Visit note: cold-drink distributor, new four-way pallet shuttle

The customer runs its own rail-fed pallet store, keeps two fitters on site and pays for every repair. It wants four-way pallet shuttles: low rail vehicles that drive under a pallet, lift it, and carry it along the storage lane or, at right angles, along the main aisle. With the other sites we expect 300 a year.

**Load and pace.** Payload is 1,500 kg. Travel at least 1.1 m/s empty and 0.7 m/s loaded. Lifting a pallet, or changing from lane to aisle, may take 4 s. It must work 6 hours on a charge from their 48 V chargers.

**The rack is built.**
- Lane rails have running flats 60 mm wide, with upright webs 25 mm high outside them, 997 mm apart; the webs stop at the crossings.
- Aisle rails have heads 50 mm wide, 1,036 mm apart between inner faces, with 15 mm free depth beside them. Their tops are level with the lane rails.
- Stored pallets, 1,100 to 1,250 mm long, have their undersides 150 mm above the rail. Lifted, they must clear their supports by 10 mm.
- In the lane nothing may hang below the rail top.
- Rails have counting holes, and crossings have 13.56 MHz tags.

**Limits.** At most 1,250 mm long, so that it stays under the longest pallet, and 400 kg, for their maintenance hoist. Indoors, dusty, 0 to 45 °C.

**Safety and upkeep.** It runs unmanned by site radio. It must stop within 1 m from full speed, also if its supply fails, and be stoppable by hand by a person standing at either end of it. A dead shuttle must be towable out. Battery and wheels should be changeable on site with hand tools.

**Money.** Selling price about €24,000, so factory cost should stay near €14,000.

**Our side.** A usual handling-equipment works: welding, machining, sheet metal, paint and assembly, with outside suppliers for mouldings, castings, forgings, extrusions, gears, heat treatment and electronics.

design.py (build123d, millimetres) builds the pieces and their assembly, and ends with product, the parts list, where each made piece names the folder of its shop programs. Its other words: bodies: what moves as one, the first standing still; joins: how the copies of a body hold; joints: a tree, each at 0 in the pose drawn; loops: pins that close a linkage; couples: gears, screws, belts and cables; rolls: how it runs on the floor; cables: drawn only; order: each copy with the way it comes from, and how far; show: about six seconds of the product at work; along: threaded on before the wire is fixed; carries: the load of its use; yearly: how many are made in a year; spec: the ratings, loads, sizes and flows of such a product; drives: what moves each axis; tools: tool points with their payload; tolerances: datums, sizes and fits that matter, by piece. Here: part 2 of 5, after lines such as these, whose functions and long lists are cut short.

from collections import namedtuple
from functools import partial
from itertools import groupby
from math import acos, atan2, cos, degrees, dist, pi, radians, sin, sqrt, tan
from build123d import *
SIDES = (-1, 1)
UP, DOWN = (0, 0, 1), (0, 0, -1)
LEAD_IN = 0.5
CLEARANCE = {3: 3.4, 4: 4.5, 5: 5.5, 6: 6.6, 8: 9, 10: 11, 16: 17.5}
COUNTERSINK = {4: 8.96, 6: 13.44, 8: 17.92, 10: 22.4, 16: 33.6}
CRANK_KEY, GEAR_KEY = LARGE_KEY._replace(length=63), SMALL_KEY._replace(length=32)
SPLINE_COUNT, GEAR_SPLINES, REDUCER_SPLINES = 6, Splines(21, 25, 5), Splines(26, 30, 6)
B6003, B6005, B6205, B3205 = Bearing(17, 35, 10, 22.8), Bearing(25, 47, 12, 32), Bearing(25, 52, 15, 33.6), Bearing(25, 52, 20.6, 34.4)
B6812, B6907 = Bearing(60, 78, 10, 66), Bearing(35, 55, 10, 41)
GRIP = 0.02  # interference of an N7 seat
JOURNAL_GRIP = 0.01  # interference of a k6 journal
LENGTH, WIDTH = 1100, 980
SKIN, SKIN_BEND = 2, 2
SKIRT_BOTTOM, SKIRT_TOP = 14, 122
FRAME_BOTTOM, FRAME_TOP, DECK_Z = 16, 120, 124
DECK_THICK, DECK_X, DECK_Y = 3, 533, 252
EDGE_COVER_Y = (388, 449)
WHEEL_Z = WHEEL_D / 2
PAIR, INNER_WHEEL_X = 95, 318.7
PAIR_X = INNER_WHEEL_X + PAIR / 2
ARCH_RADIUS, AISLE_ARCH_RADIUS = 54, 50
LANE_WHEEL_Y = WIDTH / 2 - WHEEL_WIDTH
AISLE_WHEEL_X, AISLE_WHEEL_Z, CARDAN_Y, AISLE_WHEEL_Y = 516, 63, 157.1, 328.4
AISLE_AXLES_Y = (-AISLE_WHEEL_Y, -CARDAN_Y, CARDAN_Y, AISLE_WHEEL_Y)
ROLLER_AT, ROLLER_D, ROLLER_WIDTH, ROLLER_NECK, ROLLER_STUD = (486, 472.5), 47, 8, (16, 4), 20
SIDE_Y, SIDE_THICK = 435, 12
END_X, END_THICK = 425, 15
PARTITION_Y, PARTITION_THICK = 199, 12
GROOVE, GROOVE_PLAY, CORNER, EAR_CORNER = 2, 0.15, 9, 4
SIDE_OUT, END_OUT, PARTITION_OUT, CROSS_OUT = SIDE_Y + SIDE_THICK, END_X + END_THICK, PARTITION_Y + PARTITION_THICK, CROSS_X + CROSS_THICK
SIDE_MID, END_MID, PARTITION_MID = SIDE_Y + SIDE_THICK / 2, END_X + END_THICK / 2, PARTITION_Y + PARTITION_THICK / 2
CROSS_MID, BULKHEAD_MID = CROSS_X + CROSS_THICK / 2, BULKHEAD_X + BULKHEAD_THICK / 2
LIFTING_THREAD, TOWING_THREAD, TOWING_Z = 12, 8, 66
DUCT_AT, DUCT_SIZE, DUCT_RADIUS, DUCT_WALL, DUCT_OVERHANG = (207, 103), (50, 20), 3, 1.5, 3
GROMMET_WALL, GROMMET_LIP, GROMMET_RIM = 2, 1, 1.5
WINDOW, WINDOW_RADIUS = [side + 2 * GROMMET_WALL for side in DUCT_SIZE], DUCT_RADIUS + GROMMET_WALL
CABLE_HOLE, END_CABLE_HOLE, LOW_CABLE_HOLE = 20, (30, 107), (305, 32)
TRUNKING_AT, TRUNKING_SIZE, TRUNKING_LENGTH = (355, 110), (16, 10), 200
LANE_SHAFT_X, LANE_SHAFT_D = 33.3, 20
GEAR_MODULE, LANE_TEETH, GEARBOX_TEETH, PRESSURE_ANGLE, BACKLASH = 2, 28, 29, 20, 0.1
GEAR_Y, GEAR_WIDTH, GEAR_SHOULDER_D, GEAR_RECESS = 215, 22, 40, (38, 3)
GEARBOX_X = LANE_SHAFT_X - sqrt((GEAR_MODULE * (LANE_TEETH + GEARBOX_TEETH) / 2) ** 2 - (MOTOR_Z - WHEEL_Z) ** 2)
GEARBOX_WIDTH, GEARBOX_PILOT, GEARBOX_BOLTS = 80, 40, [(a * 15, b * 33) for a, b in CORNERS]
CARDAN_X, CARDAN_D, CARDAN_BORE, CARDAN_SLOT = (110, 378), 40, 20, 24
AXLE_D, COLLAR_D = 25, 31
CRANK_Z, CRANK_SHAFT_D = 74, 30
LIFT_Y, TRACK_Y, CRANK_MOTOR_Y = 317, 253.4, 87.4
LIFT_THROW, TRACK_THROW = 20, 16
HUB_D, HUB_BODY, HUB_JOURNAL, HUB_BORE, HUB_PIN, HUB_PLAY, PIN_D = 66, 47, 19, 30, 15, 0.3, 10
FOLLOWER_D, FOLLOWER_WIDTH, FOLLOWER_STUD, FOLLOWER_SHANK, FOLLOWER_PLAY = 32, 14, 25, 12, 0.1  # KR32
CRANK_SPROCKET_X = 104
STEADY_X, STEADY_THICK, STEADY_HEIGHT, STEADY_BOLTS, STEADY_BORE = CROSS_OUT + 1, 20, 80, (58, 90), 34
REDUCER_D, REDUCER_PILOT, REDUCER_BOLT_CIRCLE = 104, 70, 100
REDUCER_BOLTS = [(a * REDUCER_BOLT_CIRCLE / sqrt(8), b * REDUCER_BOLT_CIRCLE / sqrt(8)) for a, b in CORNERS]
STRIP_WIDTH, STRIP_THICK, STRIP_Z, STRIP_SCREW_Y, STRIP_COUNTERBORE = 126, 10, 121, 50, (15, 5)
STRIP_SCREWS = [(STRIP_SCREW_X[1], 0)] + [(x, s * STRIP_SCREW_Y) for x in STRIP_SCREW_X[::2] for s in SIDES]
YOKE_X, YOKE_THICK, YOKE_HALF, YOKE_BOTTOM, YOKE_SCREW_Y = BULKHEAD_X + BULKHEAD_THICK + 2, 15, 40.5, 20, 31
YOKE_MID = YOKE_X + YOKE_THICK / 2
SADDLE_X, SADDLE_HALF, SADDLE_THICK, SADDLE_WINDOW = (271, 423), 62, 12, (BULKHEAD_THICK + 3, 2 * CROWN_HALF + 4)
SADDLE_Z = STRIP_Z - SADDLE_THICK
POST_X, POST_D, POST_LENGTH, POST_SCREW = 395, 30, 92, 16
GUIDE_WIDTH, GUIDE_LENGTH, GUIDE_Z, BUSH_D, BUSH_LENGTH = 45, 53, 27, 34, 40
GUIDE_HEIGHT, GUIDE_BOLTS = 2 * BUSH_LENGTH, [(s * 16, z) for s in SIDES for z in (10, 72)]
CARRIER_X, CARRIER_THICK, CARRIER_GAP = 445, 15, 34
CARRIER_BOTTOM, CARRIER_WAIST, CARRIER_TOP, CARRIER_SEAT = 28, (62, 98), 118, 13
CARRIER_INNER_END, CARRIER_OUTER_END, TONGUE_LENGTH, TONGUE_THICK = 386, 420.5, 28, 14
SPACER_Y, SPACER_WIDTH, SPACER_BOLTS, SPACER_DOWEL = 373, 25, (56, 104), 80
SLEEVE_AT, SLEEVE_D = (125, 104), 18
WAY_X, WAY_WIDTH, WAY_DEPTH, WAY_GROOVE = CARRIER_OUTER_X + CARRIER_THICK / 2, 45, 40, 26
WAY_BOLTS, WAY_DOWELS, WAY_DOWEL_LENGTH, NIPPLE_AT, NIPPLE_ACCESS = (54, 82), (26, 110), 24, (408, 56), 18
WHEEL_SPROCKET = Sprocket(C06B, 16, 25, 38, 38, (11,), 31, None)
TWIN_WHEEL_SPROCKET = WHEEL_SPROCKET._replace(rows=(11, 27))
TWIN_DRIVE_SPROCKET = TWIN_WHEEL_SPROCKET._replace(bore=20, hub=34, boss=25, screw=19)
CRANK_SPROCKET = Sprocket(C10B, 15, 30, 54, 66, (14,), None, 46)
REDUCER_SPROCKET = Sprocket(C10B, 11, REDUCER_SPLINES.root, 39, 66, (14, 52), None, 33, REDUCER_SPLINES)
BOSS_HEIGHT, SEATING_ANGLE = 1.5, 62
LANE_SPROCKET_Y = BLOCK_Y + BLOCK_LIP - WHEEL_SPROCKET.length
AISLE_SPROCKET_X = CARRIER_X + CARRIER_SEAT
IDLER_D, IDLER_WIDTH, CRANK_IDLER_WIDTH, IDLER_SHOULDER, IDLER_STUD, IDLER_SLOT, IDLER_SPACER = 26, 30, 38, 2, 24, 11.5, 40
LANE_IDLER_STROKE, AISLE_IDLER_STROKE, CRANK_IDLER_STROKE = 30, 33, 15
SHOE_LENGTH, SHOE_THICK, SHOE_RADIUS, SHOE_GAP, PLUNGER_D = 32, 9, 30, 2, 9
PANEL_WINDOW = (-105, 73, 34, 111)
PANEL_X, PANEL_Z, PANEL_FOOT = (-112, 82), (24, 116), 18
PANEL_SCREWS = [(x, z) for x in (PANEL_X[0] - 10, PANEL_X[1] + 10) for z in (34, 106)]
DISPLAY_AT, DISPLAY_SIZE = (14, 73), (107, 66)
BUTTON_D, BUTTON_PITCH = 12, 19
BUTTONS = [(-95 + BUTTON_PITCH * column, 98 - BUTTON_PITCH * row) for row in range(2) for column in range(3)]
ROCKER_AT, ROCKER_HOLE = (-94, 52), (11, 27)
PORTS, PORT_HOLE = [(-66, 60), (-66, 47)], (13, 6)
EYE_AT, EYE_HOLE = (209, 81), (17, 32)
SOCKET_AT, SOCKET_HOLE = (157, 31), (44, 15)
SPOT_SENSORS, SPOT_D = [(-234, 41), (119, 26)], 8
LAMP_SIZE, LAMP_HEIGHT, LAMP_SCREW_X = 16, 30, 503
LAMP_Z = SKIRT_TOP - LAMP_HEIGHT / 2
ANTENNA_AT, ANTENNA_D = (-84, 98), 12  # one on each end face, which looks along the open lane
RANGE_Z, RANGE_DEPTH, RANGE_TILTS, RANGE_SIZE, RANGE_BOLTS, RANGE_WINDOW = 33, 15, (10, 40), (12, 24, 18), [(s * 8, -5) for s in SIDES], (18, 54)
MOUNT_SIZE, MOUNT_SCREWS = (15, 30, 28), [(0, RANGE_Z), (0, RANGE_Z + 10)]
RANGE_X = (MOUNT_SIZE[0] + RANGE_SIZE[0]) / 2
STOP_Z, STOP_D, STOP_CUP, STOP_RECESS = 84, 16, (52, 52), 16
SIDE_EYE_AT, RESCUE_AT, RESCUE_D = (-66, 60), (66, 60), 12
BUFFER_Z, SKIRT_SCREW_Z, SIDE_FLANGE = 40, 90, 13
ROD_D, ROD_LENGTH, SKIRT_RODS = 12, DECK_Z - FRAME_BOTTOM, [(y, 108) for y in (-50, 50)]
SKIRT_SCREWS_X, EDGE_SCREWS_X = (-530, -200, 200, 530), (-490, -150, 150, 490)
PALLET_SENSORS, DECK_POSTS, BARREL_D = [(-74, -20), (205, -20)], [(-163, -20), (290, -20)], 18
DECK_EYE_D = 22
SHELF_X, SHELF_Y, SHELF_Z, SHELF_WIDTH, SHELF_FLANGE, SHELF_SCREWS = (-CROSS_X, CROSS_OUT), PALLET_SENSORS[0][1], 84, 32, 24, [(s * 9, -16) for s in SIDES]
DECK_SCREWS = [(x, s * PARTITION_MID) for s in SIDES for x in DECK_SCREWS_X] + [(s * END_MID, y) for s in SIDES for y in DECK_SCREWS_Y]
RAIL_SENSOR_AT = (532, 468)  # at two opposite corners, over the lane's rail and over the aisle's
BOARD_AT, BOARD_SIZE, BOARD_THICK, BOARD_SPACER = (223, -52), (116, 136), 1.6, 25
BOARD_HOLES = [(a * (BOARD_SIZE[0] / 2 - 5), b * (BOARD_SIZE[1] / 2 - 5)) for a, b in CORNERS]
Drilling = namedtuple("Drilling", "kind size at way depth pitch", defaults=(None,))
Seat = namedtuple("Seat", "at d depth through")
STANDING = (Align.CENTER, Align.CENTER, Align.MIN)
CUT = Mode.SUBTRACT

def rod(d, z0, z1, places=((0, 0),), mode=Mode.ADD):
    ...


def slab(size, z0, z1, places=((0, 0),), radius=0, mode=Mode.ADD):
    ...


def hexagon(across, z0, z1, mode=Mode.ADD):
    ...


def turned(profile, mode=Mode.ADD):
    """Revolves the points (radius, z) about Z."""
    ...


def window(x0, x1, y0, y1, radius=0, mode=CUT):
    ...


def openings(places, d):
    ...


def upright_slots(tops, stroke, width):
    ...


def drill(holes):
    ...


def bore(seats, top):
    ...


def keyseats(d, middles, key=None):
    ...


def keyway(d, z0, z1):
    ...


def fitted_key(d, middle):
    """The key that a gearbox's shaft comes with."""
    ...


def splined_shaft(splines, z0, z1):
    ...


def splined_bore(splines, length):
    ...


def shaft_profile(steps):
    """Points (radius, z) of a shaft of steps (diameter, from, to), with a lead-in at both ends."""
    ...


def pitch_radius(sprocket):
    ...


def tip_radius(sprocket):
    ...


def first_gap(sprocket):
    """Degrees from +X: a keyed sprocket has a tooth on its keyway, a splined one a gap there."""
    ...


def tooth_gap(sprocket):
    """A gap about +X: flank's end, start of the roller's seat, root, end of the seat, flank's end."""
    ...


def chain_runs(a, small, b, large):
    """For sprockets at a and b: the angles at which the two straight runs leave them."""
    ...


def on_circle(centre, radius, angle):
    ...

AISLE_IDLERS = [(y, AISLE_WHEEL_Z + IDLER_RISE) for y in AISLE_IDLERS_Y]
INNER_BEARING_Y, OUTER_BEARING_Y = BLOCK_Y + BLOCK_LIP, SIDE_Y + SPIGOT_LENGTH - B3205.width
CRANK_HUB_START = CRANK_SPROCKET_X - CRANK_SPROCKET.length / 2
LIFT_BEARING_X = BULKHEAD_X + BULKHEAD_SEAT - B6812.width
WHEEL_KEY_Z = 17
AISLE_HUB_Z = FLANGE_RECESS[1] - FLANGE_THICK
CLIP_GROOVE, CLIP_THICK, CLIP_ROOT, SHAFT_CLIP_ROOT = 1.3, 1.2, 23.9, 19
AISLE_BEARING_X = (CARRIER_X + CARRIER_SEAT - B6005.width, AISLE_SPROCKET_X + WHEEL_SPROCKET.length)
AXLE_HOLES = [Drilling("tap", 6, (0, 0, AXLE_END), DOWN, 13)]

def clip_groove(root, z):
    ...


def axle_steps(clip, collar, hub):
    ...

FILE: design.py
LANE_AXLE_STEPS = axle_steps(LANE_SPROCKET_Y - LANE_WHEEL_Y, OUTER_BEARING_Y + B3205.width - LANE_WHEEL_Y, 0)
AISLE_AXLE_STEPS = axle_steps(AISLE_BEARING_X[0] - AISLE_WHEEL_X, AISLE_BEARING_X[1] + B6205.width - AISLE_WHEEL_X, AISLE_HUB_Z)
LANE_AXLE_KEYS = (LANE_SPROCKET_Y + WHEEL_SPROCKET.length / 2 - LANE_WHEEL_Y, WHEEL_KEY_Z)
AISLE_AXLE_KEYS = (AISLE_SPROCKET_X + WHEEL_SPROCKET.length / 2 - AISLE_WHEEL_X, WHEEL_KEY_Z)


def make_lane_axle():
    with BuildPart() as axle:
        turned(shaft_profile(LANE_AXLE_STEPS))
        keyseats(AXLE_D, LANE_AXLE_KEYS)
        drill(AXLE_HOLES)
    return axle.part


def make_aisle_axle():
    with BuildPart() as axle:
        turned(shaft_profile(AISLE_AXLE_STEPS))
        keyseats(AXLE_D, AISLE_AXLE_KEYS)
        drill(AXLE_HOLES)
    return axle.part


RING_OUTSIDE, RING_INSIDE, RING_LENGTH = B6205.outside - 0.2, 46, OUTER_BEARING_Y - INNER_BEARING_Y - B6205.width


def make_bearing_spacer():
    with BuildPart() as ring:
        rod(RING_OUTSIDE, 0, RING_LENGTH)
        rod(RING_INSIDE, 0, RING_LENGTH, mode=CUT)
    return ring.part


LANE_SHAFT_SHOULDER, LANE_SHAFT_END = SIDE_Y - 0.2, SIDE_Y + B6003.width + 1
LANE_SHAFT_STEPS = [(B6003.bore, -LANE_SHAFT_END, -LANE_SHAFT_SHOULDER), (LANE_SHAFT_D, -LANE_SHAFT_SHOULDER, LANE_SHAFT_SHOULDER), (B6003.bore, LANE_SHAFT_SHOULDER, LANE_SHAFT_END)]
LANE_SHAFT_KEYS = [s * (LANE_SPROCKET_Y + WHEEL_SPROCKET.length / 2) for s in SIDES]
GEAR_HUB_Y = PARTITION_OUT - B6907.width
GEAR_KEY_Y, GEAR_FLOAT = (GEAR_HUB_Y + GEAR_Y + GEAR_WIDTH) / 2, 0.3
SHAFT_CLIPS_Y = (GEAR_HUB_Y - GEAR_FLOAT - CLIP_GROOVE, GEAR_Y + GEAR_WIDTH + GEAR_FLOAT)


def make_lane_shaft():
    """Ground to h7 between its journals, so that gear and sprockets slide on"""
    with BuildPart() as shaft:
        turned(shaft_profile(LANE_SHAFT_STEPS))
        keyseats(LANE_SHAFT_D, LANE_SHAFT_KEYS)
        keyseats(LANE_SHAFT_D, [GEAR_KEY_Y], GEAR_KEY)
        for y in SHAFT_CLIPS_Y:
            clip_groove(SHAFT_CLIP_ROOT, y)
    return shaft.part


CARRIER_SHAFT_STEPS = [(CARDAN_BORE, CARDAN_X[1] + 17 - AISLE_WHEEL_X, AISLE_AXLE_STEPS[0][1]), *AISLE_AXLE_STEPS]
CARDAN_KEY_Z = CARDAN_X[1] + 31 - AISLE_WHEEL_X


def make_carrier_shaft():
    """A carrier's driven axle, which reaches into the cardan shaft"""
    with BuildPart() as shaft:
        turned(shaft_profile(CARRIER_SHAFT_STEPS))
        keyseats(AXLE_D, AISLE_AXLE_KEYS)
        keyseats(CARDAN_BORE, [CARDAN_KEY_Z])
        drill(AXLE_HOLES)
    return shaft.part


# Gears are drawn from the inner face of their teeth, with a tooth on +X.


def gear_tip(teeth):
    return GEAR_MODULE * (teeth / 2 + 1)


def gear_teeth(teeth):
    r, pressure = GEAR_MODULE * teeth / 2, radians(PRESSURE_ANGLE)
    base, root = r * cos(pressure), r - 1.25 * GEAR_MODULE

    def flank(radius, side):
        roll = acos(base / radius)
        return on_circle((0, 0), radius, side * (pi / 2 / teeth + BACKLASH / 2 / r + tan(roll) - roll - tan(pressure) + pressure))

    low, high = [[flank(radius, s) for radius in (base + 0.1, r, gear_tip(teeth) + 0.2)] for s in SIDES]
    with BuildSketch(mode=Mode.PRIVATE) as gap:
        with BuildLine():
            ThreePointArc(*low)
            ThreePointArc(*high)
            ThreePointArc(low[0], (root, 0), high[0])
            Polyline(low[2], (gear_tip(teeth) + 1, 0), high[2])
        make_face()
    with BuildSketch(mode=Mode.PRIVATE) as gaps:
        with PolarLocations(0, teeth, 180 / teeth):
            add(gap.sketch)
    extrude(gaps.sketch, GEAR_WIDTH, dir=UP, mode=CUT)


LANE_GEAR_END, LANE_GEAR_SHOULDER, LANE_GEAR_HUB_D = GEAR_HUB_Y - GEAR_Y, PARTITION_OUT - GEAR_Y, B6907.bore + JOURNAL_GRIP
LANE_GEAR_RIM = [
    (LANE_GEAR_HUB_D / 2 - LEAD_IN, LANE_GEAR_END), (LANE_GEAR_HUB_D / 2, LANE_GEAR_END + LEAD_IN), (LANE_GEAR_HUB_D / 2, LANE_GEAR_SHOULDER), (GEAR_SHOULDER_D / 2, LANE_GEAR_SHOULDER),
    (GEAR_SHOULDER_D / 2, 0), (gear_tip(LANE_TEETH), 0), (gear_tip(LANE_TEETH), GEAR_WIDTH),
]


def make_lane_gear():
    """Its hub runs in the rear partition, and carries the middle of the lane shaft"""
    r = LANE_SHAFT_D / 2
    with BuildPart() as gear:
        turned([(r, LANE_GEAR_END), *LANE_GEAR_RIM, (r + LEAD_IN, GEAR_WIDTH), (r, GEAR_WIDTH - LEAD_IN)])
        gear_teeth(LANE_TEETH)
        keyway(LANE_SHAFT_D, LANE_GEAR_END, GEAR_WIDTH)
    return gear.part


GEAR_CLIP_Z = GEAR_WIDTH - GEAR_RECESS[1]


def make_gearbox_gear():
    r, tip, recess = GEAR_SPLINES.root / 2, gear_tip(GEARBOX_TEETH), GEAR_RECESS[0] / 2
    with BuildPart() as gear:
        turned([(r, LEAD_IN), (r + LEAD_IN, 0), (tip, 0), (tip, GEAR_WIDTH), (recess, GEAR_WIDTH), (recess, GEAR_CLIP_Z), (r, GEAR_CLIP_Z)])
        gear_teeth(GEARBOX_TEETH)
        splined_bore(GEAR_SPLINES, GEAR_WIDTH)
    return gear.part


def tooth_faces(s):
    """From and to, along the hub, of each ring of teeth."""
    return [(z + strand - s.chain.tooth / 2, z + strand + s.chain.tooth / 2) for z in s.rows for strand in s.chain.strands]


def sprocket_rim(s):
    """The outside of the blank, as points (radius, z)."""
    hub, tip, (side, high) = s.hub / 2, tip_radius(s), s.chain.relief
    rings = [p for z0, z1 in tooth_faces(s) for p in ((hub, z0), (tip - high, z0), (tip, z0 + side), (tip, z1 - side), (tip - high, z1), (hub, z1))]
    if not s.boss:
        return [(hub, 0), *rings, (hub, s.length)]
    far = s.length - BOSS_HEIGHT
    return [(s.boss / 2, 0), (s.boss / 2, BOSS_HEIGHT), (hub, BOSS_HEIGHT), *rings, (hub, far), (s.boss / 2, far), (s.boss / 2, s.length)]


def sprocket_holes(s):
    return [Drilling("tap through", 6, (-s.hub / 2, 0, s.screw), (1, 0, 0), s.hub / 2)] if s.screw else []


def sprocket(s):
    r, gap = s.bore / 2, tooth_gap(s)
    with BuildSketch() as one_gap:
        with BuildLine():
            ThreePointArc(*gap[1:4])
            Polyline(gap[3], gap[4], gap[0], gap[1])
        make_face()
    with BuildPart() as wheel:
        turned([(r, LEAD_IN), (r + LEAD_IN, 0), *sprocket_rim(s), (r + LEAD_IN, s.length), (r, s.length - LEAD_IN)])
        with BuildSketch():
            with PolarLocations(0, s.teeth, first_gap(s)):
                add(one_gap.sketch)
        extrude(amount=s.length, dir=UP, mode=CUT)
        splined_bore(s.splines, s.length) if s.splines else keyway(s.bore, 0, s.length)
        drill(sprocket_holes(s))
    return wheel.part


def make_wheel_sprocket():
    return sprocket(WHEEL_SPROCKET)


def make_twin_wheel_sprocket():
    return sprocket(TWIN_WHEEL_SPROCKET)


def make_twin_drive_sprocket():
    return sprocket(TWIN_DRIVE_SPROCKET)


def make_crank_sprocket():
    return sprocket(CRANK_SPROCKET)


def make_reducer_sprocket():
    return sprocket(REDUCER_SPROCKET)


# ---------------------------------------------------------------- wheel carriers

CARRIER_BOLTS = [(s * y, z) for s in SIDES for y, z in (*[(SPACER_Y, z) for z in SPACER_BOLTS], SLEEVE_AT)]
CARRIER_DOWELS = [Drilling("ream", PIN_D, (s * SPACER_Y, SPACER_DOWEL, CARRIER_THICK), DOWN, CARRIER_THICK) for s in SIDES]
INNER_PLATE_SEATS = [Seat((y, AISLE_WHEEL_Z), B6005.outside - GRIP, CARRIER_SEAT, 41) for y in AISLE_AXLES_Y]
OUTER_PLATE_SEATS = [Seat((y, AISLE_WHEEL_Z), B6205.outside - GRIP, CARRIER_SEAT, 46) for y in AISLE_AXLES_Y]
INNER_PLATE_HOLES = [Drilling("tap through", 10, (y, z, CARRIER_THICK), DOWN, CARRIER_THICK) for y, z in CARRIER_BOLTS] + CARRIER_DOWELS
OUTER_PLATE_HOLES = [Drilling("sunk", 10, (y, z, CARRIER_THICK), DOWN, CARRIER_THICK) for y, z in CARRIER_BOLTS] + CARRIER_DOWELS
Track = namedtuple("Track", "at length width")
CARRIER_TRACKS = [Track((s * TRACK_Y, CRANK_Z + TRACK_THROW), 2 * TRACK_THROW + FOLLOWER_D + 2, FOLLOWER_D + FOLLOWER_PLAY) for s in SIDES]


def follower_tracks(tracks, thickness):
    with BuildSketch(mode=Mode.PRIVATE) as slots:
        with Locations(*[t.at for t in tracks]):
            SlotOverall(tracks[0].length, tracks[0].width)
    extrude(slots.sketch, thickness, dir=UP, mode=CUT)


def carrier_outline(end, idlers=()):
    with BuildSketch() as outline:
        window(-end, end, CARRIER_BOTTOM, CARRIER_TOP, CORNER, Mode.ADD)
        window(-CARRIER_WAIST[0], CARRIER_WAIST[0], CARRIER_WAIST[1], 150, 8)
        if idlers:
            upright_slots(idlers, AISLE_IDLER_STROKE, IDLER_SLOT)
    return outline.sketch


def make_carrier_inner_plate():
    with BuildPart() as plate:
        extrude(carrier_outline(CARRIER_INNER_END), CARRIER_THICK)
        follower_tracks(CARRIER_TRACKS, CARRIER_THICK)
        bore(INNER_PLATE_SEATS, CARRIER_THICK)
        drill(INNER_PLATE_HOLES)
    return plate.part


TONGUE_STEP = (CARRIER_THICK - TONGUE_THICK) / 2


def make_carrier_outer_plate():
    """Its ends are milled to tongues, which slide in the greased ways"""
    with BuildPart() as plate:
        extrude(carrier_outline(CARRIER_OUTER_END, AISLE_IDLERS), CARRIER_THICK)
        for z in (0, CARRIER_THICK - TONGUE_STEP):
            slab((2 * TONGUE_LENGTH, 2 * CARRIER_TOP), z, z + TONGUE_STEP, [(s * CARRIER_OUTER_END, CARRIER_TOP) for s in SIDES], mode=CUT)
        bore(OUTER_PLATE_SEATS, CARRIER_THICK)
        drill(OUTER_PLATE_HOLES)
    return plate.part


SPACER_HOLES = [
    *[Drilling("clear", 10, (0, z, CARRIER_GAP), DOWN, CARRIER_GAP) for z in SPACER_BOLTS],
    Drilling("ream", PIN_D, (0, SPACER_DOWEL, CARRIER_GAP), DOWN, CARRIER_GAP),
]


def make_carrier_spacer():
    with BuildPart() as spacer:
        slab((SPACER_WIDTH, CARRIER_TOP - CARRIER_BOTTOM), 0, CARRIER_GAP, [(0, (CARRIER_BOTTOM + CARRIER_TOP) / 2)])
        drill(SPACER_HOLES)
    return spacer.part


def make_carrier_sleeve():
    with BuildPart() as sleeve:
        turned(shaft_profile([(SLEEVE_D, 0, CARRIER_GAP)]))
        rod(CLEARANCE[10], 0, CARRIER_GAP, mode=CUT)
    return sleeve.part


WAY_SLOT = TONGUE_THICK + 0.2
WAY_HOLES = [
    *[Drilling("tap through", 8, (0, z, 0), UP, WAY_DEPTH - WAY_GROOVE) for z in WAY_BOLTS],
    *[Drilling("ream", PIN_D, (0, z, 0), UP, WAY_DEPTH - WAY_GROOVE) for z in WAY_DOWELS],
]
NIPPLE_HOLES = [Drilling("tap through", 6, (s * WAY_WIDTH / 2, NIPPLE_AT[1], SIDE_Y - NIPPLE_AT[0]), (-s, 0, 0), (WAY_WIDTH - WAY_SLOT) / 2) for s in SIDES]


def make_carrier_way():
    """Two dowels take the 385 N m of the overhung wheels. The grease nipple goes in the cheek that faces out"""
    with BuildPart() as way:
        middle = [(0, (FRAME_BOTTOM + FRAME_TOP) / 2)]
        slab((WAY_WIDTH, FRAME_TOP - FRAME_BOTTOM), 0, WAY_DEPTH, middle)
        slab((WAY_SLOT, FRAME_TOP), WAY_DEPTH - WAY_GROOVE, WAY_DEPTH, middle, mode=CUT)
        chamfer([e for e in way.edges().group_by(Axis.Z)[-1].filter_by(Axis.Y) if abs(e.center().X) < WAY_SLOT], LEAD_IN)
        drill(WAY_HOLES + NIPPLE_HOLES)
    return way.part


# ---------------------------------------------------------------- cranks and lift strips

HUB_LENGTH = HUB_BODY + HUB_JOURNAL
HUB_STEPS = [(HUB_D, 0, HUB_BODY), (B6812.bore, HUB_BODY, HUB_LENGTH)]
FOLLOWER_HOLES = [Drilling("tap", 12, (x, 0, HUB_LENGTH), DOWN, FOLLOWER_STUD + 2.5, 1.5) for x in (LIFT_THROW, -TRACK_THROW)]
HUB_HOLES = [*FOLLOWER_HOLES, Drilling("ream", PIN_D, (0, HUB_D / 2, HUB_PIN), (0, -1, 0), HUB_D)]


def make_crank_hub():
    """One hub serves both strokes: the follower goes in the hole of its throw, which is reamed 12 H7 for its plain shank"""
    r = CRANK_SHAFT_D / 2
    with BuildPart() as hub:
        turned(shaft_profile(HUB_STEPS))
        turned([(0, 0), (r + LEAD_IN, 0), (r, LEAD_IN), (r, HUB_BORE), (0, HUB_BORE)], CUT)
        drill(HUB_HOLES)
    return hub.part


LIFT_HUB_X, TRACK_HUB_X = LIFT_BEARING_X - HUB_PLAY - HUB_BODY, END_X - HUB_PLAY - HUB_BODY


def crank_shaft_steps(hub_x):
    return [(CRANK_SHAFT_D, -hub_x - HUB_BORE + 1, hub_x + HUB_BORE - 1)]


def crank_shaft_holes(hub_x):
    return [Drilling("ream", PIN_D, (0, CRANK_SHAFT_D / 2, s * (hub_x + HUB_PIN)), (0, -1, 0), CRANK_SHAFT_D) for s in SIDES]


def crank_shaft(hub_x):
    with BuildPart() as shaft:
        turned(shaft_profile(crank_shaft_steps(hub_x)))
        keyseats(CRANK_SHAFT_D, [CRANK_SPROCKET_X], CRANK_KEY)
        drill(crank_shaft_holes(hub_x))
    return shaft.part


def make_lift_shaft():
    return crank_shaft(LIFT_HUB_X)


def make_track_shaft():
    return crank_shaft(TRACK_HUB_X)


# A lowered strip that bends under a pallet comes to rest on its two steadies, clear of the crank chains between them
STEADY_NOSE, STEADY_GAP = 30, 0.3
STEADY_END, STEADY_Z = LIFT_Y + STEADY_NOSE, STRIP_Z - STEADY_GAP - STEADY_HEIGHT / 2
STEADY_SEATS = [Seat((y, CRANK_Z), STEADY_BORE, STEADY_THICK, None) for y in (TRACK_Y, LIFT_Y)]
STEADY_HOLES = [Drilling("tap", 8, (PARTITION_OUT, z, STEADY_THICK / 2), (1, 0, 0), 16) for z in STEADY_BOLTS]


def make_shaft_steady():
    """Takes the chain's pull beside a crank sprocket. That shaft's bore has the bush, and the other shaft passes clear"""
    with BuildPart() as steady:
        slab((STEADY_END - PARTITION_OUT, STEADY_HEIGHT), 0, STEADY_THICK, [((STEADY_END + PARTITION_OUT) / 2, STEADY_Z)])
        bore(STEADY_SEATS, STEADY_THICK)
        drill(STEADY_HOLES)
    return steady.part


YOKE_TRACKS = [Track((0, CRANK_Z - LIFT_THROW), 2 * LIFT_THROW + FOLLOWER_D + 1, FOLLOWER_D + FOLLOWER_PLAY)]
YOKE_HOLES = [Drilling("tap", 8, (s * YOKE_SCREW_Y, SADDLE_Z, YOKE_THICK / 2), (0, -1, 0), 16) for s in SIDES]


def yoke_outline():
    with BuildSketch() as outline:
        window(-YOKE_HALF, YOKE_HALF, YOKE_BOTTOM, SADDLE_Z, mode=Mode.ADD)
        fillet(outline.vertices().group_by(Axis.Y)[0], 6)
    return outline.sketch


def make_yoke():
    with BuildPart() as yoke:
        extrude(yoke_outline(), YOKE_THICK)
        follower_tracks(YOKE_TRACKS, YOKE_THICK)
        drill(YOKE_HOLES)
    return yoke.part


SADDLE_HOLES = [
    *[Drilling("sunk", 8, (YOKE_MID, s * YOKE_SCREW_Y, SADDLE_THICK), DOWN, SADDLE_THICK) for s in SIDES],
    *[Drilling("tap through", 8, (x, y, SADDLE_THICK), DOWN, SADDLE_THICK) for x, y in STRIP_SCREWS],
    Drilling("sunk", POST_SCREW, (POST_X, 0, SADDLE_THICK), DOWN, SADDLE_THICK),
]


def saddle_outline():
    with BuildSketch() as outline:
        window(*SADDLE_X, -SADDLE_HALF, SADDLE_HALF, 4, Mode.ADD)
        with Locations((BULKHEAD_MID, 0)):  # round the bulkhead's crown
            RectangleRounded(*SADDLE_WINDOW, 3, mode=CUT)
    return outline.sketch


def make_saddle():
    with BuildPart() as saddle:
        extrude(saddle_outline(), SADDLE_THICK)
        drill(SADDLE_HOLES)
    return saddle.part


POST_STEPS = [(POST_D, 0, POST_LENGTH)]
POST_HOLES = [Drilling("tap", POST_SCREW, (0, 0, POST_LENGTH), DOWN, 31)]


def make_guide_post():
    with BuildPart() as post:
        turned(shaft_profile(POST_STEPS))
        drill(POST_HOLES)
    return post.part


GUIDE_SEATS = [Seat((END_X + GROOVE - POST_X, 0), BUSH_D, GUIDE_HEIGHT, None)]
GUIDE_HOLES = [Drilling("tap", 6, (0, y, z), (1, 0, 0), 14) for y, z in GUIDE_BOLTS]


def make_post_guide():
    with BuildPart() as guide:
        slab((GUIDE_LENGTH, GUIDE_WIDTH), 0, GUIDE_HEIGHT, [(GUIDE_LENGTH / 2, 0)])
        bore(GUIDE_SEATS, GUIDE_HEIGHT)
        drill(GUIDE_HOLES)
    return guide.part


STRIP_HEADS = [(s * x, y) for s in SIDES for x, y in STRIP_SCREWS]
STRIP_HOLES = [Drilling("clear", 8, (x, y, STRIP_THICK), DOWN, STRIP_THICK) for x, y in STRIP_HEADS]


def strip_outline():
    with BuildSketch() as outline:
        RectangleRounded(2 * DECK_X, STRIP_WIDTH, 5)
    return outline.sketch


def make_lift_strip():
    """Its screws have play, so that each post finds its place in its bushes before it is clamped."""
    with BuildPart() as strip:
        extrude(strip_outline(), STRIP_THICK)
        rod(STRIP_COUNTERBORE[0], STRIP_THICK - STRIP_COUNTERBORE[1], STRIP_THICK, STRIP_HEADS, CUT)
        drill(STRIP_HOLES)
    return strip.part


# ---------------------------------------------------------------- covers
# Skirts and panel are drawn with their outer face at Z = 0 and Y as the height; flanges point to -Z.


def channel(half_length, top, bottom):
    """The skirts' section: a web with a flange at the top, and one at the bottom if it has a length."""
    outer, inner = SKIN_BEND + SKIN, SKIN_BEND
    with BuildSketch(Plane.YZ, mode=Mode.PRIVATE) as section:
        window(SKIRT_BOTTOM, SKIRT_TOP, -max(top, bottom), 0, mode=Mode.ADD)
        bends = [SKIRT_TOP, SKIRT_BOTTOM] if bottom else [SKIRT_TOP]
        fillet([v for v in section.vertices() if v.Y == 0 and v.X in bends], outer)
        window(SKIRT_BOTTOM + (SKIN if bottom else -2 * outer), SKIRT_TOP - SKIN, -2 * max(top, bottom), -SKIN, inner)
    extrude(section.sketch, half_length, both=True)


def arches(centres, spread, z, radius):
    with BuildSketch(mode=Mode.PRIVATE) as shape:
        with Locations(*[(x, z + radius - SKIRT_TOP) for x in centres]):
            Rectangle(spread + 2 * radius, 2 * (SKIRT_TOP - radius))
        with Locations(*[(x, z) for x in centres]):
            SlotCenterToCenter(spread, 2 * radius) if spread else Circle(radius)
    extrude(shape.sketch, -WIDTH / 10, dir=UP, mode=CUT)


SKIRT_FLANGE = WIDTH / 2 - SIDE_Y
FLANGE_HOLE = SIDE_MID - WIDTH / 2


def long_skirt():
    """What the front and rear skirt share."""
    channel(LENGTH / 2, SKIRT_FLANGE, SKIRT_FLANGE)
    arches([s * PAIR_X for s in SIDES], PAIR, WHEEL_Z, ARCH_RADIUS)
    slab((2 * LAMP_SIZE, 2 * LAMP_HEIGHT), -LAMP_SIZE, 0, [(s * LENGTH / 2, SKIRT_TOP) for s in SIDES], mode=CUT)
    slab((2 * SKIN + 1, 4 * SKIN), -SKIRT_FLANGE, 0, [(s * LENGTH / 2, SKIRT_BOTTOM) for s in SIDES], mode=CUT)
    rod(CLEARANCE[6], -SKIN, 0, [(s * LAMP_SCREW_X, LAMP_Z) for s in SIDES], CUT)
    slab(EYE_HOLE, -SKIN, 0, [EYE_AT], mode=CUT)
    slab((ROLLER_NECK[0] + 2, 2 * SKIN), -SKIRT_FLANGE, ROLLER_AT[1] + ROLLER_NECK[0] / 2 + 1 - WIDTH / 2, [(s * ROLLER_AT[0], SKIRT_BOTTOM) for s in SIDES], mode=CUT)
    with Locations(Plane((RAIL_SENSOR_AT[0], SKIRT_BOTTOM, RAIL_SENSOR_AT[1] - WIDTH / 2), z_dir=(0, 1, 0))):
        Cylinder(BARREL_D / 2 + 0.2, SKIN, align=STANDING, mode=CUT)
    drill([Drilling("clear", 5, (x, SKIRT_BOTTOM, FLANGE_HOLE), (0, 1, 0), SKIN) for x in SKIRT_SCREWS_X])
    drill([Drilling("clear", 5, (x, SKIRT_TOP, FLANGE_HOLE), (0, -1, 0), SKIN) for x in EDGE_SCREWS_X])


def make_front_skirt():
    x0, x1, z0, z1 = PANEL_WINDOW
    with BuildPart() as skirt:
        long_skirt()
        slab((x1 - x0, z1 - z0), -SKIN, 0, [((x0 + x1) / 2, (z0 + z1) / 2)], 2, CUT)
        slab(SOCKET_HOLE, -SKIN, 0, [SOCKET_AT], 7, CUT)
        rod(SPOT_D + 0.2, -SKIN, 0, SPOT_SENSORS, CUT)
    return skirt.part


def make_rear_skirt():
    with BuildPart() as skirt:
        long_skirt()
    return skirt.part

def make_side_skirt():
    end = WIDTH / 2 - SKIN - 0.5
    with BuildPart() as skirt:
        channel(end, SIDE_FLANGE, 0)
        arches(AISLE_AXLES_Y, 0, AISLE_WHEEL_Z, AISLE_ARCH_RADIUS)
        slab((2 * SKIRT_FLANGE + 1, 12), -SIDE_FLANGE, 0, [(s * WIDTH / 2, SKIRT_TOP) for s in SIDES], mode=CUT)
        slab((2 * LAMP_SIZE, 2 * LAMP_HEIGHT), -SKIN, 0, [(s * WIDTH / 2, SKIRT_TOP) for s in SIDES], mode=CUT)
        rod(CLEARANCE[6], -SKIN, 0, SKIRT_RODS + [(s * SIDE_MID, z) for s in SIDES for z in (BUFFER_Z, SKIRT_SCREW_Z)], CUT)
        rod(CLEARANCE[TOWING_THREAD], -SKIN, 0, [(s * SIDE_MID, TOWING_Z) for s in SIDES], CUT)
        rod(NIPPLE_ACCESS, -SKIN, 0, [(s * NIPPLE_AT[0], NIPPLE_AT[1]) for s in SIDES], CUT)
        rod(RESCUE_D + 0.2, -SKIN, 0, [RESCUE_AT], CUT)
        rod(ANTENNA_D + 0.2, -SKIN, 0, [ANTENNA_AT], CUT)
        rod(CLEARANCE[4], -SKIN, 0, MOUNT_SCREWS, CUT)
        slab((RANGE_SIZE[0] + 2, RANGE_WINDOW[1] - RANGE_WINDOW[0]), -SKIN, 0, [(s * RANGE_X, sum(RANGE_WINDOW) / 2) for s in SIDES], 1, CUT)
        slab(STOP_CUP, -SKIN, 0, [(0, STOP_Z)], 4, CUT)
        slab(EYE_HOLE, -SKIN, 0, [SIDE_EYE_AT], mode=CUT)
    return skirt.part


PANEL_DEPTH = WIDTH / 2 - SKIN - SIDE_OUT


def make_panel():
    """A hat section that stands on the side plate, right behind the skirt's window."""
    x0, x1 = PANEL_X
    outer, inner = SKIN_BEND + SKIN, SKIN_BEND
    with BuildPart() as panel:
        with BuildSketch(Plane.XZ.offset(-PANEL_Z[0])) as section:
            window(x0, x1, -PANEL_DEPTH, 0, mode=Mode.ADD)
            window(x0 - PANEL_FOOT, x1 + PANEL_FOOT, -PANEL_DEPTH, SKIN - PANEL_DEPTH, mode=Mode.ADD)
            window(x0 + SKIN, x1 - SKIN, -PANEL_DEPTH, -SKIN)
            for xs, y, radius in (((x0, x1), 0, outer), ((x0 + SKIN, x1 - SKIN), -SKIN, inner), ((x0, x1), SKIN - PANEL_DEPTH, inner), ((x0 + SKIN, x1 - SKIN), -PANEL_DEPTH, outer)):
                fillet([v for v in section.vertices() if any(dist((v.X, v.Y), (x, y)) < 1e-6 for x in xs)], radius)
        extrude(amount=PANEL_Z[1] - PANEL_Z[0], dir=(0, 1, 0))
        slab(DISPLAY_SIZE, -SKIN, 0, [DISPLAY_AT], mode=CUT)
        rod(BUTTON_D + 0.2, -SKIN, 0, BUTTONS, CUT)
        slab(ROCKER_HOLE, -SKIN, 0, [ROCKER_AT], mode=CUT)
        slab(PORT_HOLE, -SKIN, 0, PORTS, mode=CUT)
        rod(CLEARANCE[5], -PANEL_DEPTH, SKIN - PANEL_DEPTH, PANEL_SCREWS, CUT)
    return panel.part


DECK_HOLES = [Drilling("sunk", 4, (x, y, DECK_THICK), DOWN, DECK_THICK) for x, y in DECK_SCREWS]
EDGE_COVER_HOLES = [Drilling("sunk", 4, (x, SIDE_MID, DECK_THICK), DOWN, DECK_THICK) for x in EDGE_SCREWS_X]


def deck_outline():
    with BuildSketch() as outline:
        RectangleRounded(2 * DECK_X, 2 * DECK_Y, 3)
        openings(PALLET_SENSORS, DECK_EYE_D)
        openings(DECK_POSTS, CLEARANCE[6])
    return outline.sketch


def make_deck_cover():
    with BuildPart() as cover:
        extrude(deck_outline(), DECK_THICK)
        drill(DECK_HOLES)
    return cover.part


def edge_cover_outline():
    with BuildSketch() as outline:
        window(-DECK_X, DECK_X, *EDGE_COVER_Y, 3, Mode.ADD)
    return outline.sketch


def make_edge_cover():
    with BuildPart() as cover:
        extrude(edge_cover_outline(), DECK_THICK)
        drill(EDGE_COVER_HOLES)
    return cover.part


def make_sensor_bracket():
    """A shelf along -Y, whose slot serves both pallet sensors"""
    far, near = [x - root for (x, _), root in zip(PALLET_SENSORS, SHELF_X)]
    length = far + BARREL_D / 2 + 4
    with BuildPart() as bracket:
        with BuildSketch(Plane.YZ) as section:
            window(-length, 0, -SHELF_FLANGE, 0, mode=Mode.ADD)
            fillet(section.vertices().sort_by_distance((0, 0, 0))[0], SKIN_BEND + SKIN)
            window(-2 * length, -SKIN, -2 * SHELF_FLANGE, -SKIN, SKIN_BEND)
        extrude(amount=SHELF_WIDTH / 2, both=True)
        with BuildSketch():
            with Locations((0, -(far + near) / 2)):
                SlotCenterToCenter(far - near + 2, BARREL_D + 0.4, rotation=90)
        extrude(amount=-SKIN, mode=CUT)
        drill([Drilling("clear", 4, (x, 0, z), (0, -1, 0), SKIN) for x, z in SHELF_SCREWS])
    return bracket.part


RANGE_SEATS = [Pos(s * RANGE_X, RANGE_Z, -RANGE_DEPTH) * Rot(X=-tilt) for s, tilt in zip(SIDES, RANGE_TILTS)]
MOUNT_HOLES = [
    *[Drilling("tap", 4, (x, z, -SKIN), DOWN, 7.5) for x, z in MOUNT_SCREWS],
    *[Drilling("tap through", 3, tuple((seat * Pos(-s * RANGE_SIZE[0] / 2, *bolt)).position), (-s, 0, 0), MOUNT_SIZE[0]) for s, seat in zip(SIDES, RANGE_SEATS) for bolt in RANGE_BOLTS],
]


def make_sensor_mount():
    """Stands behind a side skirt, with a distance sensor on each cheek"""
    with BuildPart() as mount:
        slab(MOUNT_SIZE[:2], -SKIN - MOUNT_SIZE[2], -SKIN, [(0, RANGE_Z)])
        drill(MOUNT_HOLES)
    return mount.part


def make_controller_board():
    with BuildPart() as board:
        slab(BOARD_SIZE, 0, BOARD_THICK)
        rod(3.2, 0, BOARD_THICK, BOARD_HOLES, CUT)
    return board.part


# ---------------------------------------------------------------- standard parts


def shank(d, length, top=0):
    turned([(0, top), (d / 2, top), (d / 2, 0.1 * d - length), (0.4 * d, -length), (0, -length)])


def make_cap_screw(d, length):
    head = {4: 7, 6: 10, 8: 13}[d]
    with BuildPart() as screw:
        turned([(0, 0), (head / 2, 0), (head / 2, 0.9 * d), (0.45 * head, d), (0, d)])
        shank(d, length)
        hexagon(0.8 * d, 0.45 * d, d, CUT)
    return screw.part


def make_sunk_screw(d, length):
    head = COUNTERSINK[d] / 2
    with BuildPart() as screw:
        turned([(0, 0), (head, 0), (d / 2, d / 2 - head), (0, d / 2 - head)])
        shank(d, length, d / 2 - head)
        hexagon(0.62 * d, -0.44 * d, 0, CUT)
    return screw.part


def make_button_screw(d, length):
    head, high = {3: 5.7, 4: 7.6, 5: 9.5, 6: 10.5, 8: 14}[d] / 2, 0.55 * d
    with BuildPart() as screw:
        turned([(0, 0), (head, 0), (head, 0.15 * high), (0.9 * head, 0.4 * high), (0.4 * head, high), (0, high)])
        shank(d, length)
        hexagon(0.6 * d, 0.4 * high, high, CUT)
    return screw.part


SET_SCREW = 6


def make_set_screw():
    with BuildPart() as screw:
        shank(6, SET_SCREW)
        hexagon(3, -2.3, 0, CUT)
    return screw.part


def make_thin_nut(d, across, high):
    with BuildPart() as nut:
        hexagon(across, 0, high)
        rod(d, 0, high, mode=CUT)
    return nut.part


def make_roller_nut():
    with BuildPart() as nut:
        hexagon(13, 0, 6.8)
        turned([(0, 6.8), (6.1, 6.8), (6.1, 8.3), (5.2, 9.2), (0, 9.2)])
        rod(8, 0, 9.2, mode=CUT)
    return nut.part


WASHER = 2


def make_washer():
    with BuildPart() as washer:
        rod(20, 0, WASHER)
        rod(10.5, 0, WASHER, mode=CUT)
    return washer.part


CARRIAGE_BOLT, CARRIAGE_NECK = 25, 4


def make_carriage_bolt():
    with BuildPart() as bolt:
        turned([(0, 0), (12, 0), (12, 1), (9, 3.2), (4.5, 4.7), (0, 5)])
        slab((10, 10), -CARRIAGE_NECK, 0)
        shank(10, CARRIAGE_BOLT, -CARRIAGE_NECK)
    return bolt.part


def make_idler_spacer():
    with BuildPart() as spacer:
        hexagon(19, 0, IDLER_SPACER)
        rod(10, 0, IDLER_SPACER, mode=CUT)
    return spacer.part


NIPPLE_THREAD = 5.5


def make_grease_nipple():
    with BuildPart() as nipple:
        shank(6, NIPPLE_THREAD)
        hexagon(7, 0, 3)
        turned([(0, 3), (2.2, 3), (2.2, 6), (3.25, 7.5), (2.2, 10), (0, 10)])
    return nipple.part


PIN_LENGTH = 60


def make_dowel_pin(length, d=PIN_D):
    with BuildPart() as pin:
        turned(shaft_profile([(d, 0, length)]))
    return pin.part


def make_spring_pin():
    """Drawn as it sits in its hole; free, it is 0.4 larger."""
    with BuildPart() as pin:
        turned(shaft_profile([(PIN_D + 2 * GRIP, 0, PIN_LENGTH)]))
        rod(0.6 * PIN_D, 0, PIN_LENGTH, mode=CUT)
    return pin.part


def make_key(key):
    with BuildPart() as parallel_key:
        with BuildSketch(Plane.YZ):
            SlotOverall(key.length, key.width, rotation=90)
        extrude(amount=key.height)
    return parallel_key.part


def make_circlip(d=AXLE_D, root=CLIP_ROOT):
    with BuildPart() as clip:
        with BuildSketch():
            with Locations((0.7, 0)):
                Circle(0.59 * d)
            window(-0.72 * d, -0.45 * d, -4.5, 4.5, 1.5, Mode.ADD)
            Circle(root / 2, mode=CUT)
            window(-d, 0, -0.6, 0.6)
            openings([(-0.62 * d, s * 2.6) for s in SIDES], 2)
        extrude(amount=CLIP_THICK)
    return clip.part


def make_inner_ring(b):
    r, outside = b.bore / 2, b.inner_ring / 2
    with BuildPart() as ring:
        turned([(r, LEAD_IN), (r + LEAD_IN, 0), (outside, 0), (outside, b.width), (r + LEAD_IN, b.width), (r, b.width - LEAD_IN)])
    return ring.part


def make_outer_ring(b):
    r, inside = b.outside / 2, b.inner_ring / 2 + 0.3
    with BuildPart() as ring:
        turned([(inside, 0), (r - 0.3, 0), (r, 0.3), (r, b.width - 0.3), (r - 0.3, b.width), (inside, b.width)])
    return ring.part


def make_bush(outside, length):
    with BuildPart() as bush:
        rod(outside + 2 * GRIP, 0, length)
        rod(POST_D + 0.1, 0, length, mode=CUT)
    return bush.part


def make_window_grommet():
    with BuildPart() as grommet:
        for grow, z0, z1, mode in ((0, 0, SIDE_THICK, Mode.ADD), (GROMMET_LIP, -GROMMET_RIM, 0, Mode.ADD), (GROMMET_LIP, SIDE_THICK, SIDE_THICK + GROMMET_RIM, Mode.ADD), (-GROMMET_WALL, -GROMMET_RIM, SIDE_THICK + GROMMET_RIM, CUT)):
            slab([side + 2 * grow for side in WINDOW], z0, z1, radius=WINDOW_RADIUS + grow, mode=mode)
    return grommet.part


def make_round_grommet(thickness):
    with BuildPart() as grommet:
        rod(CABLE_HOLE + 2 * GROMMET_LIP, -GROMMET_RIM, 0)
        rod(CABLE_HOLE, 0, thickness)
        rod(CABLE_HOLE + 2 * GROMMET_LIP, thickness, thickness + GROMMET_RIM)
        rod(CABLE_HOLE - 2 * GROMMET_WALL, -GROMMET_RIM, thickness + GROMMET_RIM, mode=CUT)
    return grommet.part


def make_cable_duct():
    length = SIDE_OUT - PARTITION_Y + 2 * DUCT_OVERHANG
    with BuildPart() as duct:
        slab(DUCT_SIZE, 0, length, radius=DUCT_RADIUS)
        slab([side - 2 * DUCT_WALL for side in DUCT_SIZE], 0, length, radius=DUCT_RADIUS - DUCT_WALL, mode=CUT)
    return duct.part


def make_trunking():
    with BuildPart() as trunking:
        slab(TRUNKING_SIZE, -TRUNKING_LENGTH / 2, TRUNKING_LENGTH / 2, radius=1)
        slab([side - 2 for side in TRUNKING_SIZE], -TRUNKING_LENGTH / 2, TRUNKING_LENGTH / 2, mode=CUT)
    return trunking.part


CLIP_BASE, CLIP_EYE = 1, 7


def make_cable_clip():
    with BuildPart() as clip:
        slab((20, 16), 0, CLIP_BASE, radius=2)
        slab((CLIP_EYE + 2, 8), CLIP_BASE, CLIP_BASE + CLIP_EYE + 1)
        slab((CLIP_EYE, 8), CLIP_BASE, CLIP_BASE + CLIP_EYE, mode=CUT)
    return clip.part


SEATING_LEAD = radians(6)  # a roller sits in its gap so far before the run meets the pitch circle


def make_chain(run, rise, first, second):
    """An endless roller chain round two sprockets, the first at the origin; its plates and the ends of its pins are drawn as bands"""
    chain, ends = first.chain, (((0, 0), first), ((run, rise), second))
    upper, lower = chain_runs(*ends[0], *ends[1])
    rollers, wraps = [], []
    for (centre, s), start, stop in zip(ends, (upper, lower), (lower, upper)):
        r, wrap = pitch_radius(s), (stop - start) % (2 * pi)
        gaps = [(radians(first_gap(s) - 90) + 2 * k * pi / s.teeth - start + SEATING_LEAD) % (2 * pi) - SEATING_LEAD for k in range(s.teeth)]
        seated = [a for a in gaps if a <= wrap + SEATING_LEAD]
        rollers += [on_circle(centre, r, start + a) for a in seated]
        wraps.append(((Vector(on_circle(centre, r, start)), r * sin(min(seated))), (Vector(on_circle(centre, r, stop)), r * sin(wrap - max(seated)))))
    for (a, before), (b, after) in ((wraps[0][1], wraps[1][0]), (wraps[1][1], wraps[0][0])):
        span = before + (b - a).length + after
        links = round(span / chain.pitch)
        rollers += [tuple(a + (b - a).normalized() * (span * k / links - before))[:2] for k in range(1, links)]
    with BuildSketch() as band:
        for grow, mode in ((chain.plate / 2, Mode.ADD), (-chain.plate / 2, CUT)):
            a, b = [[on_circle(centre, pitch_radius(s) + grow, t) for t in (upper, middle, lower)] for (centre, s), middle in zip(ends, ((upper + lower) / 2 + pi, (upper + lower) / 2))]
            with BuildLine(mode=Mode.PRIVATE) as path:
                ThreePointArc(*a)
                ThreePointArc(*b)
                Line(a[0], b[0])
                Line(a[2], b[2])
            make_face(path.edges(), mode=mode)
    faces = [-chain.outside / 2, *[strand + s * chain.inside / 2 for strand in chain.strands for s in SIDES], chain.outside / 2]
    with BuildPart() as loop:
        for z0, z1 in zip(faces[::2], faces[1::2]):
            extrude(band.sketch.moved(Pos(Z=z0)), z1 - z0, dir=UP)
        rod(chain.roller, faces[1], faces[-2], rollers)
    return loop.part


# ---------------------------------------------------------------- bought units

FOLLOWER_RACE, FOLLOWER_CHEEK = 21, 0.6


def make_follower_stud():
    top = FOLLOWER_WIDTH + 2 * FOLLOWER_CHEEK
    with BuildPart() as stud:
        shank(12, FOLLOWER_STUD)
        rod(FOLLOWER_RACE, 0, top)
        hexagon(6, top - 6, top, CUT)
    return stud.part


def make_follower_roller():
    with BuildPart() as roller:
        rod(FOLLOWER_D, FOLLOWER_CHEEK, FOLLOWER_CHEEK + FOLLOWER_WIDTH)
        rod(FOLLOWER_RACE + 0.1, 0, 2 * FOLLOWER_WIDTH, mode=CUT)
    return roller.part


def make_guide_roller_stud():
    d, top = ROLLER_NECK[0], ROLLER_NECK[1] + ROLLER_WIDTH
    with BuildPart() as stud:
        shank(8, ROLLER_STUD)
        rod(d, 0, top)
        hexagon(5, top - 5, top, CUT)
    return stud.part


def roller(d, core, z0, z1):
    r, inside = d / 2, core / 2 + 0.05
    with BuildPart() as ring:
        turned([(inside, z0), (r - LEAD_IN, z0), (r, z0 + LEAD_IN), (r, z1 - LEAD_IN), (r - LEAD_IN, z1), (inside, z1)])
    return ring.part


def make_guide_roller():
    return roller(ROLLER_D, *ROLLER_NECK, ROLLER_NECK[1] + ROLLER_WIDTH)


IDLER_CORE = 18


def make_idler_stud(width):
    with BuildPart() as stud:
        shank(10, IDLER_STUD)
        rod(IDLER_CORE, 0, IDLER_SHOULDER + width)
        hexagon(4, -IDLER_STUD, 4 - IDLER_STUD, CUT)
    return stud.part


def make_idler_roller(width):
    return roller(IDLER_D, IDLER_CORE, IDLER_SHOULDER, IDLER_SHOULDER + width)


# A tensioner is drawn with its mounting face at Z = 0, and Y as the height over the nose of its shoe.


def plunger(t, play=0, mode=Mode.ADD):
    with Locations(Plane((0, SHOE_THICK, t.shoe_middle), z_dir=(0, 1, 0))):
        Cylinder((PLUNGER_D + play) / 2, t.case[1], align=STANDING, mode=mode)


def make_tensioner_case(t):
    width, height, depth = t.case
    with BuildPart() as case:
        slab((width, height), 0, depth, [(0, SHOE_THICK + SHOE_GAP + height / 2)], 2)
        rod(CLEARANCE[4], 0, depth, t.holes, CUT)
        plunger(t, 0.1, CUT)
    return case.part


def make_tensioner_shoe(t):
    with BuildPart() as shoe:
        with BuildSketch(Plane(Pos(Z=t.shoe_middle) * Rot(Y=t.shoe_turn))):
            window(-SHOE_LENGTH / 2, SHOE_LENGTH / 2, -SHOE_THICK, SHOE_THICK, mode=Mode.ADD)
            with Locations((0, SHOE_RADIUS)):
                Circle(SHOE_RADIUS, mode=Mode.INTERSECT)
        extrude(amount=t.shoe_width / 2, both=True)
        plunger(t)
    return shoe.part


# Gearmotors are drawn along Z from their mounting face; a motor from its own flange, with its two sockets on +X.
MOTOR_SQUARE, CRANK_MOTOR_LENGTH, TRAVEL_MOTOR_LENGTH = 80, 138, 188
REDUCER_LENGTH, REDUCER_FLANGE, REDUCER_OUTPUT = 128, 14, 40
GEARBOX_CASE, GEARBOX_LENGTH, GEARBOX_STUB, GEARBOX_SPIGOT = 84, 179, 93, 8
GEARBOX_AXIS, BEVEL_GEAR, SUN_GEAR = PARTITION_Y - CARDAN_Y, (12, 22), 10
ROTOR_SHAFT, ROTOR_D, ENCODER_LENGTH, CRANK_STATOR, TRAVEL_STATOR, WORKING_BRAKE_D = 14, 42, 20, 86, 123, 84
SOCKET_OUT, SOCKET_SPREAD, SOCKET_LENGTH = 54, 15, 26


def servo_motor(length, brake, working_brake=False):
    encoder = length - ENCODER_LENGTH
    with BuildPart() as motor:
        slab((MOTOR_SQUARE, MOTOR_SQUARE), 0, 10, radius=6)
        slab((MOTOR_SQUARE, MOTOR_SQUARE), 10, brake, radius=18)
        rod(WORKING_BRAKE_D, brake, encoder) if working_brake else slab((MOTOR_SQUARE - 2, MOTOR_SQUARE - 2), brake, encoder, radius=20)
        rod(MOTOR_SQUARE - 14, encoder, length)
        slab((24, 16), brake - SOCKET_LENGTH, brake, [(SOCKET_OUT - 4, s * SOCKET_SPREAD) for s in SIDES], 3)
        rod(ROTOR_SHAFT + 0.2, 0, length - 6, mode=CUT)
        rod(ROTOR_D + 1, 14, brake - 4, mode=CUT)
    return motor.part


def servo_rotor(length, stator, reach):
    rod(ROTOR_SHAFT, -reach, length - 7)
    rod(ROTOR_D, 15, stator - 5)


def bevel_gear(apex, way):
    """The pitch cone of a mitre gear, whose teeth are not drawn."""
    near, far = BEVEL_GEAR
    turned([(0, apex + way * near), (near - 0.1, apex + way * near), (far - 0.1, apex + way * far), (0, apex + way * far)])


def make_crank_motor():
    return servo_motor(CRANK_MOTOR_LENGTH, CRANK_STATOR)


def make_travel_motor():
    return servo_motor(TRAVEL_MOTOR_LENGTH, TRAVEL_STATOR, working_brake=True)


def make_crank_rotor():
    with BuildPart() as rotor:
        servo_rotor(CRANK_MOTOR_LENGTH, CRANK_STATOR, REDUCER_LENGTH - REDUCER_OUTPUT + SUN_GEAR - 1)
    return rotor.part


def make_travel_rotor():
    with BuildPart() as rotor:
        servo_rotor(TRAVEL_MOTOR_LENGTH, TRAVEL_STATOR, GEARBOX_LENGTH - GEARBOX_AXIS - BEVEL_GEAR[1])
        bevel_gear(GEARBOX_AXIS - GEARBOX_LENGTH, 1)
    return rotor.part


def make_crank_reducer():
    with BuildPart() as case:
        rod(REDUCER_PILOT - 0.04, -5, 0)
        slab((100, 100), 0, REDUCER_FLANGE, radius=6)
        rod(REDUCER_D, REDUCER_FLANGE, REDUCER_LENGTH - 24)
        slab((82, 82), REDUCER_LENGTH - 24, REDUCER_LENGTH, radius=8)
        rod(8, 0, REDUCER_FLANGE + 2, REDUCER_BOLTS, CUT)
        rod(34.2, -5, REDUCER_OUTPUT + 0.5, mode=CUT)
        rod(ROTOR_SHAFT + 0.2, 0, REDUCER_LENGTH, mode=CUT)
    return case.part


def make_reducer_output():
    start = CRANK_HUB_START - CROSS_OUT
    with BuildPart() as shaft:
        splined_shaft(REDUCER_SPLINES, start, start + REDUCER_SPROCKET.length)
        rod(34, start + REDUCER_SPROCKET.length, REDUCER_OUTPUT)
        rod(ROTOR_SHAFT + 0.4, REDUCER_OUTPUT - SUN_GEAR, REDUCER_OUTPUT, mode=CUT)
    return shaft.part


def make_travel_gearbox():
    with BuildPart() as case:
        rod(GEARBOX_PILOT - 0.04, -GEARBOX_SPIGOT, 0)
        slab((GEARBOX_WIDTH, GEARBOX_WIDTH), 0, GEARBOX_CASE, radius=4)
        rod(GEARBOX_WIDTH - 2, GEARBOX_CASE, GEARBOX_LENGTH - 22)
        slab((GEARBOX_WIDTH, GEARBOX_WIDTH), GEARBOX_LENGTH - 22, GEARBOX_LENGTH, radius=8)
        rod(8, 0, 16, GEARBOX_BOLTS, CUT)
        rod(GEAR_SPLINES.outside + 0.2, -GEARBOX_SPIGOT, GEARBOX_AXIS, mode=CUT)
        rod(ROTOR_SHAFT + 0.2, 0, GEARBOX_LENGTH, mode=CUT)
        with Locations((0, 0, GEARBOX_AXIS)):
            Cylinder(CARDAN_BORE / 2 + 0.3, GEARBOX_WIDTH, rotation=(0, 90, 0), mode=CUT)
            Box(*[2 * BEVEL_GEAR[1] + 1] * 3, mode=CUT)
    return case.part


def make_gearbox_cross_shaft():
    with BuildPart() as shaft:
        turned(shaft_profile([(CARDAN_BORE, -GEARBOX_STUB, GEARBOX_STUB)]))
        bevel_gear(GEARBOX_X, 1)
        for s in SIDES:
            fitted_key(CARDAN_BORE, s * (GEARBOX_STUB - 14))
    return shaft.part


def make_gearbox_lane_output():
    collar, groove = PARTITION_Y + GEARBOX_SPIGOT + LEAD_IN, GEAR_Y + GEAR_CLIP_Z + 0.1
    with BuildPart() as shaft:
        bevel_gear(CARDAN_Y, 1)
        rod(GEAR_SPLINES.outside, CARDAN_Y + BEVEL_GEAR[1], collar)
        rod(COLLAR_D, collar, GEAR_Y)
        splined_shaft(GEAR_SPLINES, GEAR_Y, GEAR_Y + GEAR_WIDTH)
        clip_groove(CLIP_ROOT, groove)
    return shaft.part


# Cardan parts are drawn from the middle of their cross.
FORK_BASE, FORK_GAP, FORK_WIDTH, TRUNNION_D, YOKE_HUB, YOKE_SCREW, SPLINE = 14, 24, 18, 8, 45, 31, 16


def fork(hub):
    rod(CARDAN_D, -TRUNNION_D, hub)
    slab((FORK_GAP, CARDAN_D), -TRUNNION_D, FORK_BASE, mode=CUT)
    slab((CARDAN_D, CARDAN_D), -TRUNNION_D, FORK_BASE, [(0, s * (CARDAN_D + FORK_WIDTH) / 2) for s in SIDES], mode=CUT)
    Cylinder(TRUNNION_D / 2, CARDAN_D, rotation=(0, 90, 0), mode=CUT)


def make_cardan_yoke():
    with BuildPart() as yoke:
        fork(YOKE_HUB)
        rod(CARDAN_BORE, FORK_BASE + 2, YOKE_HUB, mode=CUT)
        keyway(CARDAN_BORE, FORK_BASE + 2, YOKE_HUB)
        drill([Drilling("tap through", 6, (-CARDAN_D / 2, 0, YOKE_SCREW), (1, 0, 0), CARDAN_D / 2)])
    return yoke.part


def make_cardan_cross():
    with BuildPart() as cross:
        Box(14, 14, 12)
        for turn in ((0, 90, 0), (90, 0, 0)):
            Cylinder(5, FORK_GAP - 0.2, rotation=turn)
            Cylinder(TRUNNION_D / 2 - 0.05, CARDAN_D - 2, rotation=turn)
    return cross.part


def make_cardan_tube():
    with BuildPart() as tube:
        fork(24)
        rod(28, 24, 150)
        slab((SPLINE + 0.1, SPLINE + 0.1), 66, 150, mode=CUT)
    return tube.part


def make_cardan_slip_yoke():
    with BuildPart() as slip:
        fork(24)
        rod(28, 24, 85)
        slab((SPLINE, SPLINE), 85, 168)
    return slip.part
